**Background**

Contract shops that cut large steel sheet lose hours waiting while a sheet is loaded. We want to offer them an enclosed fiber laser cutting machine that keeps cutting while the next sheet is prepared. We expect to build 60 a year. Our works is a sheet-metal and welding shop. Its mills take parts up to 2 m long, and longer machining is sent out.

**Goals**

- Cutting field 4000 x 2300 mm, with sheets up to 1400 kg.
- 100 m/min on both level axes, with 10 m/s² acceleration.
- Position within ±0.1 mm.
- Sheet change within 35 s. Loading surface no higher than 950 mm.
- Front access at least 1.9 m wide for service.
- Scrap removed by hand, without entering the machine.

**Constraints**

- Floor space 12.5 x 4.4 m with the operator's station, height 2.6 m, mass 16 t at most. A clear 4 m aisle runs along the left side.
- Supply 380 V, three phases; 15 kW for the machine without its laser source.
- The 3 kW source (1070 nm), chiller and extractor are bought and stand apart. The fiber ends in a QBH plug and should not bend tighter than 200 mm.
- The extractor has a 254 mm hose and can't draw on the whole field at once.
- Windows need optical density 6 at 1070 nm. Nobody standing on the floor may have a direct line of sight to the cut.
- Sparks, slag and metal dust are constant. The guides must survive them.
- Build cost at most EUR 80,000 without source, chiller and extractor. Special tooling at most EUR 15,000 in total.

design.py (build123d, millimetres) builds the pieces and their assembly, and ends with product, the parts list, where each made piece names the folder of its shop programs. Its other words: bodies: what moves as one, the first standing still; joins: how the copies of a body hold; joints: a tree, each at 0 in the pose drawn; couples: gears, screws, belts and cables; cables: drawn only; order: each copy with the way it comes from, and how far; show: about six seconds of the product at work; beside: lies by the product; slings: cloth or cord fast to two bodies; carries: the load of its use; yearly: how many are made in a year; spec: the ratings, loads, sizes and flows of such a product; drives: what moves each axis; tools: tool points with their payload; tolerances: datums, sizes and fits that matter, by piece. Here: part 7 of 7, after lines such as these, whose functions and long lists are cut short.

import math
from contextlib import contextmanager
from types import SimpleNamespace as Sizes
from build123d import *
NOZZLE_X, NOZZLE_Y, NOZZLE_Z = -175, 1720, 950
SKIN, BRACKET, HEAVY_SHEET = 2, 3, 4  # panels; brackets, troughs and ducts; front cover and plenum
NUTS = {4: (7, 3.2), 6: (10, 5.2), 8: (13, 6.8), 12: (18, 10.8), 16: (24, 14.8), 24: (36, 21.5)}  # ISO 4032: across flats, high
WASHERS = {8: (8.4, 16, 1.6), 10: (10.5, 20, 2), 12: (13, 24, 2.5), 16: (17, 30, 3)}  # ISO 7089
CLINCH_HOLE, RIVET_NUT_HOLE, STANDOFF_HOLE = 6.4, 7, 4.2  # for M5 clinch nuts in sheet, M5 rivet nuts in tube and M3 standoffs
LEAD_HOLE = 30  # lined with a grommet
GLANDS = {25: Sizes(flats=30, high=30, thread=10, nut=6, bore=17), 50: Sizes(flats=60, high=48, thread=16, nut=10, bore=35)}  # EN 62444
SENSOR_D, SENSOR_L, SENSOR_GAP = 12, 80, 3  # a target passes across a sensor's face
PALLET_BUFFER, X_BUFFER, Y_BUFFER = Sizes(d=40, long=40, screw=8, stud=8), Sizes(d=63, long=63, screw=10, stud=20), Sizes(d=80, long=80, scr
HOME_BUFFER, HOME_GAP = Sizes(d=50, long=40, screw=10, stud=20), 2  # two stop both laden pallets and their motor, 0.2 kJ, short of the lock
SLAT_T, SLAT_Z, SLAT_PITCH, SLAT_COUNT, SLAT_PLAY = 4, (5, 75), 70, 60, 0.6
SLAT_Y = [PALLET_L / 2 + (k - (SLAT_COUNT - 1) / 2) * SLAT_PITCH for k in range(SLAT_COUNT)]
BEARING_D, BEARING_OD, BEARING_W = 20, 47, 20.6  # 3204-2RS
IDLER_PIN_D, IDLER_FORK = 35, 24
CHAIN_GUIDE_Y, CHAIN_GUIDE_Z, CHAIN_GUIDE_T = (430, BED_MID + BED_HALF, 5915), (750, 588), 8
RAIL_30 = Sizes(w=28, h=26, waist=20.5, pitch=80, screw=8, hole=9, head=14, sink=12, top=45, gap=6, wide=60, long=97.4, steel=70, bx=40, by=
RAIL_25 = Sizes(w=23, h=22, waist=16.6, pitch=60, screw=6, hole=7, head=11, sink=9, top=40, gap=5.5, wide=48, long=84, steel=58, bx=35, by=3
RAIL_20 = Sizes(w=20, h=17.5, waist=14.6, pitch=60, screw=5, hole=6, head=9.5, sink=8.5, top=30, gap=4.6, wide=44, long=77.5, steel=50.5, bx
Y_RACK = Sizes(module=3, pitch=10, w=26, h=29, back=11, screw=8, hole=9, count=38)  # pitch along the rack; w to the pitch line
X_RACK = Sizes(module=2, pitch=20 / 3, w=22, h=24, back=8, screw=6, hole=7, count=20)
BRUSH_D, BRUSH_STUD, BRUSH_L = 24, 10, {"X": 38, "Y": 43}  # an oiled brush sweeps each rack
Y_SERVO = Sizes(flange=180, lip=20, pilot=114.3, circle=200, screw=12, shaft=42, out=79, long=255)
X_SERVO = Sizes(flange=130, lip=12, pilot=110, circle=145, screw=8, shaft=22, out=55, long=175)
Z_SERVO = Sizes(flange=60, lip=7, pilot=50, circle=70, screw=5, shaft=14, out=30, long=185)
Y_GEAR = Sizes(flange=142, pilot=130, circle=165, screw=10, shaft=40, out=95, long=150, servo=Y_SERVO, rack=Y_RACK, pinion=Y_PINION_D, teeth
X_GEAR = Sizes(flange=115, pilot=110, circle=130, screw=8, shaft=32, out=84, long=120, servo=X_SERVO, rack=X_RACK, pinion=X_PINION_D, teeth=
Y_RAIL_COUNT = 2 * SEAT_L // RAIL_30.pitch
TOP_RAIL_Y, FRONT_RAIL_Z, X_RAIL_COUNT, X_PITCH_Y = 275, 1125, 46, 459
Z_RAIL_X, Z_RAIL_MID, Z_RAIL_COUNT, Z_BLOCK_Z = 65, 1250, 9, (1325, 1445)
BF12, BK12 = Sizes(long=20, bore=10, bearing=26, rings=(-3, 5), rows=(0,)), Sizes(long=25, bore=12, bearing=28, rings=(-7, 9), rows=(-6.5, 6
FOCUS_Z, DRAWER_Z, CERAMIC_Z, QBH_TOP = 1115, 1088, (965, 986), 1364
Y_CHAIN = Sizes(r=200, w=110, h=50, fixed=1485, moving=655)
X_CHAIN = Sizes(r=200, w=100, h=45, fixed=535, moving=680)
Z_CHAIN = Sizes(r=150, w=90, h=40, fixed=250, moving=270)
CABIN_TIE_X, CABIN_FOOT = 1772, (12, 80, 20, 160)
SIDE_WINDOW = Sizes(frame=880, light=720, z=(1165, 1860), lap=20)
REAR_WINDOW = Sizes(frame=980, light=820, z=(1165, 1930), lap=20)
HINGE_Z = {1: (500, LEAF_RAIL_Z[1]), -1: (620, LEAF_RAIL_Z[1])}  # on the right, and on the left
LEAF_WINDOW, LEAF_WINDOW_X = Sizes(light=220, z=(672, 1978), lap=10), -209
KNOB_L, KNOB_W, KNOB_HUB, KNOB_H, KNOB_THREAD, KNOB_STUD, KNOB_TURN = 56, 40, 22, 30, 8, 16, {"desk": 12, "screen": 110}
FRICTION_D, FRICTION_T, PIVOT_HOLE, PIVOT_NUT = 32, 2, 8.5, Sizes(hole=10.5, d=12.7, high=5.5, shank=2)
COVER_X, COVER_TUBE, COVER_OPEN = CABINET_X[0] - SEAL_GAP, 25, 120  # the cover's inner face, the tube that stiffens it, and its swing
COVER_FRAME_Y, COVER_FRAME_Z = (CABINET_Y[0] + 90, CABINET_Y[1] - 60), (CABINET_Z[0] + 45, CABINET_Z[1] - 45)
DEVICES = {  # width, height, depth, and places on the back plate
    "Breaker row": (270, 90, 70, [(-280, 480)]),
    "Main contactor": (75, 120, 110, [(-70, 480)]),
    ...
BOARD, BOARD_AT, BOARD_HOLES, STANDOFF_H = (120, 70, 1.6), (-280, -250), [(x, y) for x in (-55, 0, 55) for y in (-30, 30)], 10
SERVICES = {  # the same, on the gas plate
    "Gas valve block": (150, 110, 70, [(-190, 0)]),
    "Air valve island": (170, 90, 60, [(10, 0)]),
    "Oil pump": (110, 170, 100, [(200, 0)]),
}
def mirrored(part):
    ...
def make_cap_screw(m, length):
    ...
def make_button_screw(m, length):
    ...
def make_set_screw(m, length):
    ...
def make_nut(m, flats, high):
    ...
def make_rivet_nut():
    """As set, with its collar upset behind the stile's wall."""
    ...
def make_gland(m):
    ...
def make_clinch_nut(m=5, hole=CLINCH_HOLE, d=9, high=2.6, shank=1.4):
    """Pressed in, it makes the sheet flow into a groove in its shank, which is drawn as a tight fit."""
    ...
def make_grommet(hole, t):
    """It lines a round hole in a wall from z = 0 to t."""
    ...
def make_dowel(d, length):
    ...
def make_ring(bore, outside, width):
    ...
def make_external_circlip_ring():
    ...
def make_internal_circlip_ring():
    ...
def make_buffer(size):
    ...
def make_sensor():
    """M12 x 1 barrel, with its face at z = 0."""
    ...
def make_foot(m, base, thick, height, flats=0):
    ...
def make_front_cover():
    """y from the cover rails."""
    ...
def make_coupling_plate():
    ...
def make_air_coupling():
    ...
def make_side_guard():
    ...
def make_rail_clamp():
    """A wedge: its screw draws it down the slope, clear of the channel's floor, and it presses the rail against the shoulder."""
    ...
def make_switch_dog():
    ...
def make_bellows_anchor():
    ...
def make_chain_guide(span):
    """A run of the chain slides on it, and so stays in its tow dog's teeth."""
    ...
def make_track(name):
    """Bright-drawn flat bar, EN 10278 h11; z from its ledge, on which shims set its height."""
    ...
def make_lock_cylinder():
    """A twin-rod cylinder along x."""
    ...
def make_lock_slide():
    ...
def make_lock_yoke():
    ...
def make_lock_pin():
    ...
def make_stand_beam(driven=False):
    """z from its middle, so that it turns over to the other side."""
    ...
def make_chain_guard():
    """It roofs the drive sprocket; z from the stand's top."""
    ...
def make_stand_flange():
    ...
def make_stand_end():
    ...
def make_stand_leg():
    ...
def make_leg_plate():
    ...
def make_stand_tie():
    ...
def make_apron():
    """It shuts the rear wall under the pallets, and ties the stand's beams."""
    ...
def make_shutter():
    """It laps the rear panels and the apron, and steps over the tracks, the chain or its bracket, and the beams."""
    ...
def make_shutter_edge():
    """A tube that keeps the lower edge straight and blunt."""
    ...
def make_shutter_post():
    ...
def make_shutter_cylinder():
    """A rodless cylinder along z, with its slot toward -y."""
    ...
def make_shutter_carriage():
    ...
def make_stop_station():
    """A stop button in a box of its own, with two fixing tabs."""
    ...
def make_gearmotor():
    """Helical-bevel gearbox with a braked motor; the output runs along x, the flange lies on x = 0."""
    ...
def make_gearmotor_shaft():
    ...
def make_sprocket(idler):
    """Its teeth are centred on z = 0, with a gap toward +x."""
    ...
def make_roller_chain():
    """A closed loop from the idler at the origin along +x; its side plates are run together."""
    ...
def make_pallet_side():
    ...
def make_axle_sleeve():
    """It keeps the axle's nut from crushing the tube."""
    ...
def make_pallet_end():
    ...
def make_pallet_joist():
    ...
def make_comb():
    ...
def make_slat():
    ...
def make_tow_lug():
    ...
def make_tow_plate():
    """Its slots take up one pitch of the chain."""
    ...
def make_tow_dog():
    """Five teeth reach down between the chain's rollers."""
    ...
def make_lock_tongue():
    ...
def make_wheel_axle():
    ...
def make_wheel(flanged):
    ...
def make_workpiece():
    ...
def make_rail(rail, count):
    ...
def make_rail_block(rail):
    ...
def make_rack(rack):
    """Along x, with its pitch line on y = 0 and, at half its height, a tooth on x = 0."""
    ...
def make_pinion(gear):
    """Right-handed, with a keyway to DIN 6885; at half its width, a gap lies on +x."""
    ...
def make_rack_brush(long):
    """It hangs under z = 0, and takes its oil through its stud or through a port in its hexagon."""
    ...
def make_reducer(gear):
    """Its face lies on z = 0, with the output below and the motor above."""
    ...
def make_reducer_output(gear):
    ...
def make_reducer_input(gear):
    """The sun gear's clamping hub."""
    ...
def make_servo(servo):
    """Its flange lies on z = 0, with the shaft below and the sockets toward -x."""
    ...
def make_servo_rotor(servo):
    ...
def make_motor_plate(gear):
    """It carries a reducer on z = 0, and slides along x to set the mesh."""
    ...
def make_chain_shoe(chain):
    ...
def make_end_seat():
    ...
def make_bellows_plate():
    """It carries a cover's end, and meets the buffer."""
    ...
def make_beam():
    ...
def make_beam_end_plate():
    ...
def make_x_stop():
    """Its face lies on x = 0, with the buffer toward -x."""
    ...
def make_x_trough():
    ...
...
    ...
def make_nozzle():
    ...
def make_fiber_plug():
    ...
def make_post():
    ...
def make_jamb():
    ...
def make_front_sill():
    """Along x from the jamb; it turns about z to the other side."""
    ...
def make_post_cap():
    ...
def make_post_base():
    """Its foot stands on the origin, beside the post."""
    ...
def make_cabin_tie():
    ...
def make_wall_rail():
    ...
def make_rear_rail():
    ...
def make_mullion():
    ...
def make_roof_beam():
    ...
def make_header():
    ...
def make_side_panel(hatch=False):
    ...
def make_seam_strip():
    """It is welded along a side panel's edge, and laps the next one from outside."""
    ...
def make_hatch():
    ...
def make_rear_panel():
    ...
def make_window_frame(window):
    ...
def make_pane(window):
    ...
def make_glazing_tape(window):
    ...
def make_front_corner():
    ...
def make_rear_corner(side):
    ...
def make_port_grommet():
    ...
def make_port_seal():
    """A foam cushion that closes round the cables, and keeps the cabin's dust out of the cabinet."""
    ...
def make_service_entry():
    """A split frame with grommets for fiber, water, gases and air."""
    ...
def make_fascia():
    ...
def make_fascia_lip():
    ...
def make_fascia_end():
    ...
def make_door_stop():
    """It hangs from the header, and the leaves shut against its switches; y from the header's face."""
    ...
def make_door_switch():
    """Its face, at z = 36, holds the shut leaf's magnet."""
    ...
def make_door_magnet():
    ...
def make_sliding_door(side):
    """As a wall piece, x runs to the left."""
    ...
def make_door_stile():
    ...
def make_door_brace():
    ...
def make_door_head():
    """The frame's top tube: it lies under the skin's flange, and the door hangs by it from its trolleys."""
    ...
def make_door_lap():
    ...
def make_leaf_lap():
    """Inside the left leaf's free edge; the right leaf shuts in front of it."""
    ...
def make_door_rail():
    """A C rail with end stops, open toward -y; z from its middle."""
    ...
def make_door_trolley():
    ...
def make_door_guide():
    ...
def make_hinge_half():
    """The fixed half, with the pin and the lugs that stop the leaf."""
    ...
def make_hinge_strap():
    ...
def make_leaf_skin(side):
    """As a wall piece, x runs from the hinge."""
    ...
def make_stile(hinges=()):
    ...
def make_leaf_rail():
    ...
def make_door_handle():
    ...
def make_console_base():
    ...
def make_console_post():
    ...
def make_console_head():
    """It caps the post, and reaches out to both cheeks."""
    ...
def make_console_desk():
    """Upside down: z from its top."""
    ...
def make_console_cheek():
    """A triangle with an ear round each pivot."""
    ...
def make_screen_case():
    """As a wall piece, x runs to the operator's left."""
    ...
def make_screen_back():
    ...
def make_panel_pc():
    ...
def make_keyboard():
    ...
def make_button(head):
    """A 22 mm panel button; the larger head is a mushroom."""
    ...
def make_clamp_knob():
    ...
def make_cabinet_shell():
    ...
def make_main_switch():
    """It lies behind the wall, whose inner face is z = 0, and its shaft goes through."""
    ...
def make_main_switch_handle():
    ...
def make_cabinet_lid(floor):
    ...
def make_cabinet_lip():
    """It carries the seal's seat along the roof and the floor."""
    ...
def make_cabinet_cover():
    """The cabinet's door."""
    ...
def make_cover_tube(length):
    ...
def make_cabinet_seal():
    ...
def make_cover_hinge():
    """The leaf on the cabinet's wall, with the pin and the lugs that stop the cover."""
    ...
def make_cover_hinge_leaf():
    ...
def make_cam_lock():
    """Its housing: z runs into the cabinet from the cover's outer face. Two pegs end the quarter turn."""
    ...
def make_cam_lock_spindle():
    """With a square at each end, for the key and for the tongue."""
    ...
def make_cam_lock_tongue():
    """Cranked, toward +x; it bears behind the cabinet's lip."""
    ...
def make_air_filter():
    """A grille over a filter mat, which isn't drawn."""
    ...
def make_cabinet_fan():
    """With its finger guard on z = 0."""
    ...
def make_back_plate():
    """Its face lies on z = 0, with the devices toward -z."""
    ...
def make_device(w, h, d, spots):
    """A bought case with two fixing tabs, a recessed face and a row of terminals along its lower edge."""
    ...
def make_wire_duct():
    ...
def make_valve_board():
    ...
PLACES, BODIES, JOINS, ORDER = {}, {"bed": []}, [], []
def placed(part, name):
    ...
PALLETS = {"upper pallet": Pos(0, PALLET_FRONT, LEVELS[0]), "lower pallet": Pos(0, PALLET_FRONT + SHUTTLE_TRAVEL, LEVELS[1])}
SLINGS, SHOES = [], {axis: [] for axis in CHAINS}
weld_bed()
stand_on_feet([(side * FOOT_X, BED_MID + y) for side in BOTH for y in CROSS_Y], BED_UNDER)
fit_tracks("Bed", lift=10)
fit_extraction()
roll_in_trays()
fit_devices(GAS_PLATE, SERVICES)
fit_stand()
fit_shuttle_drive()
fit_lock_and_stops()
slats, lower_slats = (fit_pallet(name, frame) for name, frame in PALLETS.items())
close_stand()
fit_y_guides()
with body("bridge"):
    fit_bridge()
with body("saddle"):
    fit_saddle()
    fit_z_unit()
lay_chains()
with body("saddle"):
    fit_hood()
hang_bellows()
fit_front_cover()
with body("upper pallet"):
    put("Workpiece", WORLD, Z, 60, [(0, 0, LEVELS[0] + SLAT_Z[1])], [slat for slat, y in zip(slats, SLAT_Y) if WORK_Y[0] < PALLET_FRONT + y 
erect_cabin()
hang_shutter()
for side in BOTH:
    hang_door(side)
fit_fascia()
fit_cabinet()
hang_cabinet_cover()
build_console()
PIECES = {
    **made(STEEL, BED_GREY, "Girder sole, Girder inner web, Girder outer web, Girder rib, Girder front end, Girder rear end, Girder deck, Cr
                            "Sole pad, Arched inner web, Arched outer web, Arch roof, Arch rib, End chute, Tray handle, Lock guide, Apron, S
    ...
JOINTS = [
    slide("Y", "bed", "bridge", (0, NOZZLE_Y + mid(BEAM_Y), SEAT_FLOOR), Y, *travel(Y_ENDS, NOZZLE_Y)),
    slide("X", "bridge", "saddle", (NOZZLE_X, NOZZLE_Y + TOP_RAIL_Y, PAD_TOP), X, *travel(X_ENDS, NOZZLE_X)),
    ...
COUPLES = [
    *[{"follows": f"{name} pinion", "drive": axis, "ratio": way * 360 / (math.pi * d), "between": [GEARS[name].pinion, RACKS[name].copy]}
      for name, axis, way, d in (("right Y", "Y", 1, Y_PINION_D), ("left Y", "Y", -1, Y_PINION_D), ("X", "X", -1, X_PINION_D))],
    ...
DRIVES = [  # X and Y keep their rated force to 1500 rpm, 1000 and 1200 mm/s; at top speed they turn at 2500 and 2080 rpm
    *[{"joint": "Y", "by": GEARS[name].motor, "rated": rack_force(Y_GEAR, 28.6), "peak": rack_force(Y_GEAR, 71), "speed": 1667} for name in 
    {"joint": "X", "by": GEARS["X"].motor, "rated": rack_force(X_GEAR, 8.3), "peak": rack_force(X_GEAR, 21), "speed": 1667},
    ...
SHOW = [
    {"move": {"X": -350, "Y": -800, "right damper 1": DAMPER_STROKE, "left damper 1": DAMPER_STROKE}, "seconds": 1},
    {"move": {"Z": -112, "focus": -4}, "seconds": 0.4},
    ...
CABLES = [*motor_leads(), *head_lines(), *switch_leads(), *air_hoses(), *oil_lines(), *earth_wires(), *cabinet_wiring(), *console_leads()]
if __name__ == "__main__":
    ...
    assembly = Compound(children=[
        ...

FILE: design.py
        *placed(make_device(*SERVICES["Gas valve block"]), "Gas valve block"),  # Gas valve block
        *placed(make_device(*SERVICES["Air valve island"]), "Air valve island"),  # Air valve island
        *placed(make_device(*SERVICES["Oil pump"]), "Oil pump"),  # Oil pump
        *placed(make_stand_beam(driven=True), "Stand drive beam"),  # Stand drive beam
        *placed(make_stand_flange(), "Stand flange"),  # Stand flange
        *placed(make_stand_leg(), "Stand leg"),  # Stand leg
        *placed(make_leg_plate(), "Leg plate"),  # Leg plate
        *placed(make_track("Stand"), "Stand track"),  # Stand track
        *placed(make_chain_guide(CHAIN_GUIDE_Y[1:]), "Stand chain guide"),  # Stand chain guide
        *placed(make_stand_beam(), "Stand beam"),  # Stand beam
        *placed(make_stand_tie(), "Stand tie"),  # Stand tie
        *placed(make_apron(), "Apron"),  # Apron
        *placed(make_door_switch(), "Shutter switch"),  # Shutter switch
        *placed(make_shutter(), "Shutter"),  # Shutter
        *placed(make_shutter_edge(), "Shutter edge"),  # Shutter edge
        *placed(make_shutter_cylinder(), "Shutter cylinder"),  # Shutter cylinder
        *placed(make_shutter_carriage(), "Shutter carriage"),  # Shutter carriage
        *placed(make_shutter_post(), "Shutter post"),  # Shutter post
        *placed(make_stop_station(), "Stop station"),  # Stop station
        *placed(make_sprocket(idler=True), "Idler sprocket"),  # Idler sprocket
        *placed(make_dowel(IDLER_PIN_D, 90), "Idler pin"),  # Idler pin
        *placed(make_sprocket(idler=False), "Drive sprocket"),  # Drive sprocket
        *placed(make_gearmotor(), "Gearmotor"),  # Gearmotor
        *placed(make_gearmotor_shaft(), "Gearmotor shaft"),  # Gearmotor shaft
        *placed(make_roller_chain(), "Roller chain"),  # Roller chain
        *placed(make_lock_cylinder(), "Lock cylinder"),  # Lock cylinder
        *placed(make_lock_slide(), "Lock slide"),  # Lock slide
        *placed(make_lock_yoke(), "Lock yoke"),  # Lock yoke
        *placed(make_lock_pin(), "Lock pin"),  # Lock pin
        *placed(make_buffer(PALLET_BUFFER), "Large buffer"),  # Large buffer
        *placed(make_buffer(HOME_BUFFER), "Home buffer"),  # Home buffer
        *placed(make_buffer(Y_BUFFER), "Y buffer"),  # Y buffer
        *placed(make_sensor(), "Inductive switch"),  # Inductive switch
        *placed(make_nut(SENSOR_D, 18, 6), "Switch nut"),  # Switch nut
        *placed(make_pallet_side(), "Pallet side"),  # Pallet side
        *placed(make_axle_sleeve(), "Axle sleeve"),  # Axle sleeve
        *placed(make_pallet_end(), "Pallet end"),  # Pallet end
        *placed(make_pallet_joist(), "Pallet joist"),  # Pallet joist
        *placed(make_comb(), "Comb"),  # Comb
        *placed(make_tow_lug(), "Tow lug"),  # Tow lug
        *placed(make_lock_tongue(), "Lock tongue"),  # Lock tongue
        *placed(make_wheel(flanged=True), "Guide wheel"),  # Guide wheel
        *placed(make_ring(33.1, BEARING_OD, BEARING_W), "Bearing outer ring"),  # Bearing outer ring
        *placed(make_ring(BEARING_D, 33, BEARING_W), "Bearing inner ring"),  # Bearing inner ring
        *placed(make_internal_circlip_ring(), "Bore circlip"),  # Bore circlip
        *placed(make_wheel_axle(), "Wheel axle"),  # Wheel axle
        *placed(make_external_circlip_ring(), "Shaft circlip"),  # Shaft circlip
        *placed(make_wheel(flanged=False), "Plain wheel"),  # Plain wheel
        *placed(make_slat(), "Slat"),  # Slat
        *placed(make_tow_plate(), "Tow plate"),  # Tow plate
        *placed(make_tow_dog(), "Tow dog"),  # Tow dog
        *placed(make_stand_end(), "Stand end"),  # Stand end
        *placed(make_chain_guard(), "Chain guard"),  # Chain guard
        *placed(make_rail_clamp(), "Rail clamp"),  # Rail clamp
        *placed(make_rail(RAIL_30, Y_RAIL_COUNT), "Y rail"),  # Y rail
        *placed(make_rail_block(RAIL_30), "Y block"),  # Y block
        *placed(make_rack(Y_RACK), "Y rack"),  # Y rack
        *placed(make_switch_dog(), "Switch dog"),  # Switch dog
        *placed(make_side_guard(), "Side guard"),  # Side guard
        *placed(make_beam(), "Beam"),  # Beam
        *placed(make_end_seat(), "Right end seat"),  # Right end seat
        *placed(make_dowel(10, 40), "Dowel"),  # Dowel
        *placed(mirrored(make_end_seat()), "Left end seat"),  # Left end seat
        *placed(make_rail(RAIL_25, X_RAIL_COUNT), "X rail"),  # X rail
        *placed(make_rail_block(RAIL_25), "X block"),  # X block
        *placed(make_rack(X_RACK), "X rack"),  # X rack
        *placed(make_bellows_plate(), "Bellows plate"),  # Bellows plate

        *placed(make_rack_brush(BRUSH_L["Y"]), "Y rack brush"),  # Y rack brush
        *placed(make_reducer(Y_GEAR), "Y reducer"),  # Y reducer
        *placed(make_reducer_output(Y_GEAR), "Y reducer output"),  # Y reducer output
        *placed(make_reducer_input(Y_GEAR), "Y reducer input"),  # Y reducer input
        *placed(make_motor_plate(Y_GEAR), "Y motor plate"),  # Y motor plate
        *placed(make_pinion(Y_GEAR), "Y pinion"),  # Y pinion
        *placed(make_servo(Y_SERVO), "Y servo"),  # Y servo
        *placed(make_servo_rotor(Y_SERVO), "Y servo rotor"),  # Y servo rotor
        *placed(make_x_stop(), "X stop"),  # X stop
        *placed(make_buffer(X_BUFFER), "X buffer"),  # X buffer
        *placed(make_beam_end_plate(), "Beam end plate"),  # Beam end plate
        *placed(make_y_tow_arm(), "Y tow arm"),  # Y tow arm
        *placed(make_x_trough(), "X trough"),  # X trough
        *placed(make_x_trough_arm(), "X trough arm"),  # X trough arm
        *placed(make_saddle_top(), "Saddle top"),  # Saddle top
        *placed(make_saddle_striker(), "Saddle striker"),  # Saddle striker
        *placed(make_rack_brush(BRUSH_L["X"]), "X rack brush"),  # X rack brush
        *placed(make_x_bellows_plate(), "X bellows plate"),  # X bellows plate
        *placed(make_gusset(), "Gusset"),  # Gusset
        *placed(make_saddle_front(), "Saddle front"),  # Saddle front
        *placed(make_reducer(X_GEAR), "X reducer"),  # X reducer
        *placed(make_reducer_output(X_GEAR), "X reducer output"),  # X reducer output
        *placed(make_reducer_input(X_GEAR), "X reducer input"),  # X reducer input
        *placed(make_motor_plate(X_GEAR), "X motor plate"),  # X motor plate
        *placed(make_pinion(X_GEAR), "X pinion"),  # X pinion
        *placed(make_servo(X_SERVO), "X servo"),  # X servo
        *placed(make_servo_rotor(X_SERVO), "X servo rotor"),  # X servo rotor
        *placed(make_x_tow_arm(), "X tow arm"),  # X tow arm
        *placed(make_z_mast(), "Z mast"),  # Z mast
        *placed(make_z_body(), "Z body"),  # Z body
        *placed(make_spatter_plate(), "Spatter plate"),  # Spatter plate
        *placed(make_rail(RAIL_20, Z_RAIL_COUNT), "Z rail"),  # Z rail
        *placed(make_rail_block(RAIL_20), "Z block"),  # Z block
        *placed(make_ball_screw(), "Ball screw"),  # Ball screw
        *placed(make_ball_nut(), "Ball nut"),  # Ball nut
        *placed(make_nut_housing(), "Nut housing"),  # Nut housing
        *placed(make_ring(17, 28, 30), "Z buffer"),  # Z buffer
        *placed(make_screw_support(BF12), "Lower support"),  # Lower support
        *placed(make_support_rings(BF12), "Lower support rings"),  # Lower support rings
        *placed(make_screw_support(BK12), "Upper support"),  # Upper support
        *placed(make_support_rings(BK12), "Upper support rings"),  # Upper support rings
        *placed(make_ring(12, 19, 12), "Bearing lock nut"),  # Bearing lock nut
        *placed(make_z_coupling(), "Z coupling"),  # Z coupling
        *placed(make_z_motor_plate(), "Z motor plate"),  # Z motor plate
        *placed(make_servo(Z_SERVO), "Z servo"),  # Z servo
        *placed(make_servo_rotor(Z_SERVO), "Z servo rotor"),  # Z servo rotor
        *placed(make_z_sensor(), "Z switch"),  # Z switch
        *placed(make_z_slide(), "Z slide"),  # Z slide
        *placed(make_z_tow_arm(), "Z tow arm"),  # Z tow arm
        *placed(make_chain_shoe(Z_CHAIN), "Z chain shoe"),  # Z chain shoe
        *placed(make_cutting_head(), "Cutting head"),  # Cutting head
        *placed(make_window_drawer(), "Window drawer"),  # Window drawer
        *placed(make_ring(10, 28, CERAMIC_Z[1] - CERAMIC_Z[0]), "Ceramic ring"),  # Ceramic ring
        *placed(make_nozzle(), "Nozzle"),  # Nozzle
        *placed(make_fiber_plug(), "Fiber plug"),  # Fiber plug
        *placed(make_focus_carriage(), "Focus carriage"),  # Focus carriage
        *placed(make_chain_shoe(Y_CHAIN), "Y chain shoe"),  # Y chain shoe
        *placed(make_chain_shoe(X_CHAIN), "X chain shoe"),  # X chain shoe
        *placed(make_hood_cheek(), "Hood cheek"),  # Hood cheek
        *placed(make_upper_housing(), "Upper housing"),  # Upper housing
        *placed(make_housing_side(), "Housing side"),  # Housing side
        *placed(make_hood(), "Hood"),  # Hood
        *placed(make_bellows_anchor(), "Bellows anchor"),  # Bellows anchor
        *placed(make_front_cover(), "Front cover"),  # Front cover
        *placed(make_coupling_plate(), "Coupling plate"),  # Coupling plate
        *placed(make_air_coupling(), "Air coupling"),  # Air coupling
        *placed(make_workpiece(), "Workpiece"),  # Workpiece
        *placed(make_post(), "Post"),  # Post
        *placed(make_post_cap(), "Post cap"),  # Post cap
        *placed(make_post_base(), "Post base"),  # Post base
        *placed(make_wall_rail(), "Right wall rail"),  # Right wall rail
        *placed(make_cabin_tie(), "Cabin tie"),  # Cabin tie
        *placed(make_foot(*CABIN_FOOT), "Cabin foot"),  # Cabin foot
        *placed(mirrored(make_wall_rail()), "Left wall rail"),  # Left wall rail
        *placed(make_roof_beam(), "Roof beam"),  # Roof beam
        *placed(make_rear_rail(), "Rear rail"),  # Rear rail
        *placed(make_mullion(), "Mullion"),  # Mullion
        *placed(make_header(), "Header"),  # Header
        *placed(make_jamb(), "Jamb"),  # Jamb
        *placed(make_front_sill(), "Front sill"),  # Front sill
        *placed(make_side_panel(), "Side panel"),  # Side panel
        *placed(make_seam_strip(), "Seam strip"),  # Seam strip
        *placed(make_window_frame(SIDE_WINDOW), "Side window frame"),  # Side window frame
        *placed(make_glazing_tape(SIDE_WINDOW), "Side tape"),  # Side tape
        *placed(make_pane(SIDE_WINDOW), "Side pane"),  # Side pane
        *placed(make_front_corner(), "Right front corner"),  # Right front corner
        *placed(make_rear_corner(1), "Right rear corner"),  # Right rear corner
        *placed(make_side_panel(hatch=True), "Service panel"),  # Service panel
        *placed(make_hatch(), "Hatch"),  # Hatch
        *placed(mirrored(make_front_corner()), "Left front corner"),  # Left front corner
        *placed(make_rear_corner(-1), "Left rear corner"),  # Left rear corner
        *placed(make_rear_panel(), "Rear panel"),  # Rear panel
        *placed(make_window_frame(REAR_WINDOW), "Rear window frame"),  # Rear window frame
        *placed(make_glazing_tape(REAR_WINDOW), "Rear tape"),  # Rear tape
        *placed(make_pane(REAR_WINDOW), "Rear pane"),  # Rear pane
        *placed(make_service_entry(), "Service entry"),  # Service entry
        *placed(make_door_rail(), "Door rail"),  # Door rail
        *placed(make_door_trolley(), "Door trolley"),  # Door trolley
        *placed(make_door_guide(), "Door guide"),  # Door guide
        *placed(make_sliding_door(1), "Right sliding door"),  # Right sliding door
        *placed(make_door_stile(), "Door stile"),  # Door stile
        *placed(make_door_brace(), "Door brace"),  # Door brace
        *placed(make_door_head(), "Door head"),  # Door head
        *placed(make_door_lap(), "Door lap"),  # Door lap
        *placed(make_hinge_half(), "Hinge half"),  # Hinge half
        *placed(make_hinge_strap(), "Hinge strap"),  # Hinge strap
        *placed(make_leaf_skin(1), "Right leaf skin"),  # Right leaf skin
        *placed(make_stile(HINGE_Z[-1]), "Hinge stile"),  # Hinge stile
        *placed(make_stile(HINGE_Z[1]), "Right hinge stile"),  # Right hinge stile
        *placed(make_stile(), "Handle stile"),  # Handle stile
        *placed(make_rivet_nut(), "Rivet nut"),  # Rivet nut
        *placed(make_leaf_rail(), "Leaf rail"),  # Leaf rail
        *placed(make_glazing_tape(LEAF_WINDOW), "Leaf tape"),  # Leaf tape
        *placed(make_pane(LEAF_WINDOW), "Leaf pane"),  # Leaf pane
        *placed(make_door_handle(), "Door handle"),  # Door handle
        *placed(make_door_magnet(), "Door magnet"),  # Door magnet
        *placed(make_sliding_door(-1), "Left sliding door"),  # Left sliding door
        *placed(make_leaf_skin(-1), "Left leaf skin"),  # Left leaf skin
        *placed(make_leaf_lap(), "Leaf lap"),  # Leaf lap
        *placed(make_door_stop(), "Door stop"),  # Door stop
        *placed(make_door_switch(), "Door switch"),  # Door switch
        *placed(make_fascia(), "Fascia"),  # Fascia
        *placed(make_fascia_lip(), "Fascia lip"),  # Fascia lip
        *placed(make_fascia_end(), "Fascia end"),  # Fascia end
        *placed(make_cabinet_shell(), "Cabinet shell"),  # Cabinet shell
        *placed(make_back_plate(), "Back plate"),  # Back plate
        *placed(make_ring(3, STANDOFF_HOLE, STANDOFF_H + SKIN), "Standoff"),  # Standoff
        *placed(make_cabinet_lid(floor=False), "Cabinet roof"),  # Cabinet roof
        *placed(make_cabinet_lid(floor=True), "Cabinet floor"),  # Cabinet floor
        *placed(make_cabinet_lip(), "Cabinet lip"),  # Cabinet lip
        *placed(make_gland(50), "Gland M50"),  # Gland M50
        *placed(make_nut(50, 60, GLANDS[50].nut), "Gland nut M50"),  # Gland nut M50
        *placed(make_gland(25), "Gland M25"),  # Gland M25
        *placed(make_nut(25, 32, GLANDS[25].nut), "Gland nut M25"),  # Gland nut M25
        *placed(make_main_switch(), "Main switch"),  # Main switch
        *placed(make_main_switch_handle(), "Main switch handle"),  # Main switch handle
        *placed(make_button(40), "Stop button"),  # Stop button
        *placed(make_ring(22, 29, 6), "Button nut"),  # Button nut
        *placed(make_button(22), "Push button"),  # Push button
        *placed(make_button(22), "Hold button"),  # Hold button
        *placed(make_port_grommet(), "Port grommet"),  # Port grommet
        *placed(make_port_seal(), "Port seal"),  # Port seal
        *placed(make_device(*DEVICES["Breaker row"]), "Breaker row"),  # Breaker row
        *placed(make_device(*DEVICES["Branch breakers"]), "Branch breakers"),  # Branch breakers
        *placed(make_device(*DEVICES["Main contactor"]), "Main contactor"),  # Main contactor
        *placed(make_device(*DEVICES["Safety relay"]), "Safety relay"),  # Safety relay
        *placed(make_device(*DEVICES["Power supply"]), "Power supply"),  # Power supply
        *placed(make_device(*DEVICES["Line filter"]), "Line filter"),  # Line filter
        *placed(make_device(*DEVICES["Y servo drive"]), "Y servo drive"),  # Y servo drive
        *placed(make_device(*DEVICES["X servo drive"]), "X servo drive"),  # X servo drive
        *placed(make_device(*DEVICES["Z servo drive"]), "Z servo drive"),  # Z servo drive
        *placed(make_device(*DEVICES["Shuttle inverter"]), "Shuttle inverter"),  # Shuttle inverter
        *placed(make_device(*DEVICES["Motion controller"]), "Motion controller"),  # Motion controller
        *placed(make_device(*DEVICES["Height controller"]), "Height controller"),  # Height controller
        *placed(make_device(*DEVICES["Terminal row"]), "Terminal row"),  # Terminal row
        *placed(make_wire_duct(), "Wire duct"),  # Wire duct
        *placed(make_valve_board(), "Valve board"),  # Valve board
        *placed(make_cabinet_cover(), "Cabinet cover"),  # Cabinet cover
        *placed(make_cover_tube(COVER_FRAME_Z[1] - COVER_FRAME_Z[0]), "Cover stile"),  # Cover stile
        *placed(make_cover_tube(COVER_FRAME_Y[1] - COVER_FRAME_Y[0] - 2 * COVER_TUBE), "Cover brace"),  # Cover brace
        *placed(make_cabinet_seal(), "Cabinet seal"),  # Cabinet seal
        *placed(make_air_filter(), "Air filter"),  # Air filter
        *placed(make_cover_hinge(), "Cover hinge"),  # Cover hinge
        *placed(make_cover_hinge_leaf(), "Cover hinge leaf"),  # Cover hinge leaf
        *placed(make_cam_lock(), "Cam lock"),  # Cam lock
        *placed(make_cam_lock_spindle(), "Cam lock spindle"),  # Cam lock spindle
        *placed(make_cam_lock_tongue(), "Cam lock tongue"),  # Cam lock tongue
        *placed(make_cabinet_fan(), "Cabinet fan"),  # Cabinet fan
        *placed(make_console_base(), "Console base"),  # Console base
        *placed(make_console_post(), "Console post"),  # Console post
        *placed(make_console_head(), "Console head"),  # Console head
        *placed(make_console_desk(), "Console desk"),  # Console desk
        *placed(make_grommet(LEAD_HOLE, SKIN), "Lead grommet"),  # Lead grommet
        *placed(make_grommet(LEAD_HOLE, 4), "Post grommet"),  # Post grommet
        *placed(make_keyboard(), "Keyboard"),  # Keyboard
        *placed(make_screen_case(), "Screen case"),  # Screen case
        *placed(make_panel_pc(), "Panel PC"),  # Panel PC
        *placed(make_screen_back(), "Screen back"),  # Screen back
        *placed(make_console_cheek(), "Console cheek"),  # Console cheek
        *placed(make_clamp_knob(), "Clamp knob"),  # Clamp knob
        *placed(make_ring(PIVOT_HOLE, FRICTION_D, FRICTION_T), "Friction washer"),  # Friction washer
        *placed(make_clinch_nut(KNOB_THREAD, **vars(PIVOT_NUT)), "Pivot nut"),  # Pivot nut
        *placed(make_button_screw(3, 6), "Button screw M3x6"),  # Button screw M3x6
        *placed(make_button_screw(4, 10), "Button screw M4x10"),  # Button screw M4x10
        *placed(make_button_screw(4, 10), "Button screw M4x10, thread lock"),  # Button screw M4x10, thread lock
        *placed(make_button_screw(4, 12), "Button screw M4x12"),  # Button screw M4x12
        *placed(make_button_screw(5, 6), "Button screw M5x6, thread lock"),  # Button screw M5x6, thread lock
        *placed(make_button_screw(5, 8), "Button screw M5x8"),  # Button screw M5x8
        *placed(make_button_screw(5, 8), "Button screw M5x8, thread lock"),  # Button screw M5x8, thread lock
        *placed(make_button_screw(5, 10), "Button screw M5x10"),  # Button screw M5x10
        *placed(make_button_screw(5, 10), "Button screw M5x10, thread lock"),  # Button screw M5x10, thread lock
        *placed(make_button_screw(5, 12), "Button screw M5x12"),  # Button screw M5x12
        *placed(make_button_screw(5, 12), "Button screw M5x12, thread lock"),  # Button screw M5x12, thread lock
        *placed(make_button_screw(5, 16), "Button screw M5x16"),  # Button screw M5x16
        *placed(make_button_screw(5, 20), "Button screw M5x20, thread lock"),  # Button screw M5x20, thread lock
        *placed(make_button_screw(5, 25), "Button screw M5x25"),  # Button screw M5x25
        *placed(make_button_screw(6, 10), "Button screw M6x10"),  # Button screw M6x10
        *placed(make_button_screw(6, 10), "Button screw M6x10, thread lock"),  # Button screw M6x10, thread lock
        *placed(make_button_screw(6, 12), "Button screw M6x12"),  # Button screw M6x12
        *placed(make_button_screw(6, 12), "Button screw M6x12, thread lock"),  # Button screw M6x12, thread lock
        *placed(make_button_screw(6, 16), "Button screw M6x16"),  # Button screw M6x16
        *placed(make_button_screw(6, 20), "Button screw M6x20, thread lock"),  # Button screw M6x20, thread lock
        *placed(make_cap_screw(4, 12), "Cap screw M4x12, thread lock"),  # Cap screw M4x12, thread lock
        *placed(make_cap_screw(4, 30), "Cap screw M4x30, thread lock"),  # Cap screw M4x30, thread lock
        *placed(make_cap_screw(4, 50), "Cap screw M4x50, thread lock"),  # Cap screw M4x50, thread lock
        *placed(make_cap_screw(5, 10), "Cap screw M5x10, thread lock"),  # Cap screw M5x10, thread lock
        *placed(make_cap_screw(5, 12), "Cap screw M5x12"),  # Cap screw M5x12
        *placed(make_cap_screw(5, 12), "Cap screw M5x12, thread lock"),  # Cap screw M5x12, thread lock
        *placed(make_cap_screw(5, 16), "Cap screw M5x16"),  # Cap screw M5x16
        *placed(make_cap_screw(5, 20), "Cap screw M5x20, thread lock"),  # Cap screw M5x20, thread lock
        *placed(make_cap_screw(5, 25), "Cap screw M5x25"),  # Cap screw M5x25
        *placed(make_cap_screw(5, 25), "Cap screw M5x25, thread lock"),  # Cap screw M5x25, thread lock
        *placed(make_cap_screw(6, 12), "Cap screw M6x12, thread lock"),  # Cap screw M6x12, thread lock
        *placed(make_cap_screw(6, 16), "Cap screw M6x16, thread lock"),  # Cap screw M6x16, thread lock
        *placed(make_cap_screw(6, 20), "Cap screw M6x20"),  # Cap screw M6x20
        *placed(make_cap_screw(6, 20), "Cap screw M6x20, thread lock"),  # Cap screw M6x20, thread lock
        *placed(make_cap_screw(6, 25), "Cap screw M6x25, thread lock"),  # Cap screw M6x25, thread lock
        *placed(make_cap_screw(6, 30), "Cap screw M6x30, thread lock"),  # Cap screw M6x30, thread lock
        *placed(make_cap_screw(6, 50), "Cap screw M6x50"),  # Cap screw M6x50
        *placed(make_cap_screw(6, 50), "Cap screw M6x50, thread lock"),  # Cap screw M6x50, thread lock
        *placed(make_cap_screw(8, 16), "Cap screw M8x16, thread lock"),  # Cap screw M8x16, thread lock
        *placed(make_cap_screw(8, 20), "Cap screw M8x20, thread lock"),  # Cap screw M8x20, thread lock
        *placed(make_cap_screw(8, 25), "Cap screw M8x25, thread lock"),  # Cap screw M8x25, thread lock
        *placed(make_cap_screw(8, 30), "Cap screw M8x30"),  # Cap screw M8x30
        *placed(make_cap_screw(8, 30), "Cap screw M8x30, thread lock"),  # Cap screw M8x30, thread lock
        *placed(make_cap_screw(8, 35), "Cap screw M8x35"),  # Cap screw M8x35
        *placed(make_cap_screw(8, 40), "Cap screw M8x40, thread lock"),  # Cap screw M8x40, thread lock
        *placed(make_cap_screw(8, 70), "Cap screw M8x70, thread lock"),  # Cap screw M8x70, thread lock
        *placed(make_cap_screw(10, 25), "Cap screw M10x25, thread lock"),  # Cap screw M10x25, thread lock
        *placed(make_cap_screw(10, 40), "Cap screw M10x40, thread lock"),  # Cap screw M10x40, thread lock
        *placed(make_cap_screw(10, 45), "Cap screw M10x45, thread lock"),  # Cap screw M10x45, thread lock
        *placed(make_cap_screw(12, 16), "Cap screw M12x16"),  # Cap screw M12x16
        *placed(make_cap_screw(12, 25), "Cap screw M12x25, thread lock"),  # Cap screw M12x25, thread lock
        *placed(make_cap_screw(12, 30), "Cap screw M12x30, thread lock"),  # Cap screw M12x30, thread lock
        *placed(make_cap_screw(12, 40), "Cap screw M12x40, thread lock"),  # Cap screw M12x40, thread lock
        *placed(make_cap_screw(16, 40), "Cap screw M16x40"),  # Cap screw M16x40
        *placed(make_cap_screw(16, 50), "Cap screw M16x50"),  # Cap screw M16x50
        *placed(make_nut(4, *NUTS[4]), "Nut M4"),  # Nut M4
        *placed(make_nut(4, *NUTS[4]), "Nut M4, thread lock"),  # Nut M4, thread lock
        *placed(make_nut(6, *NUTS[6]), "Nut M6"),  # Nut M6
        *placed(make_nut(6, *NUTS[6]), "Nut M6, thread lock"),  # Nut M6, thread lock
        *placed(make_nut(8, *NUTS[8]), "Nut M8, thread lock"),  # Nut M8, thread lock
        *placed(make_nut(12, *NUTS[12]), "Nut M12"),  # Nut M12
        *placed(make_nut(12, *NUTS[12]), "Nut M12, thread lock"),  # Nut M12, thread lock
        *placed(make_nut(16, *NUTS[16]), "Nut M16"),  # Nut M16
        *placed(make_nut(16, *NUTS[16]), "Nut M16, thread lock"),  # Nut M16, thread lock
        *placed(make_nut(24, *NUTS[24]), "Nut M24"),  # Nut M24
        *placed(make_set_screw(8, 16), "Set screw M8x16, thread lock"),  # Set screw M8x16, thread lock
        *placed(make_set_screw(8, 50), "Set screw M8x50, thread lock"),  # Set screw M8x50, thread lock
        *placed(make_ring(*WASHERS[8]), "Washer M8"),  # Washer M8
        *placed(make_ring(*WASHERS[10]), "Washer M10"),  # Washer M10
        *placed(make_ring(*WASHERS[12]), "Washer M12"),  # Washer M12
        *placed(make_ring(*WASHERS[16]), "Washer M16"),  # Washer M16
    ])

product = {
    "name": "Enclosed fiber laser cutting machine",
    "yearly": 60,
    "pieces": PIECES,
    "bodies": BODIES,
    "joins": JOINS,
    "joints": JOINTS,
    "couples": COUPLES,
    "slings": SLINGS,
    "drives": DRIVES,
    "cables": CABLES,
    "tools": [{"on": "Nozzle-1", "at": [NOZZLE_X, NOZZLE_Y, NOZZLE_Z], "payload_kg": 0},
              *[{"on": copies[SLAT_COUNT // 2], "at": list((frame * Pos(0, SLAT_Y[SLAT_COUNT // 2], SLAT_Z[1])).position), "payload_kg": 1400} for copies, frame in zip((slats, lower_slats), PALLETS.values())]],
    "tolerances": {"together": [["Beam", "Right end seat"], ["Beam", "Left end seat"], ["Stand flange", "Girder rear end"]]},
    "order": ORDER,
    "show": SHOW,
    "beside": ["Console base-1"],  # the console stands apart, anchored to the floor
    "carries": [{"on": slats, "newtons": 14000}],
    "spec": {"grams": 14_500_000, "volts": 380, "watts": 15000},
}
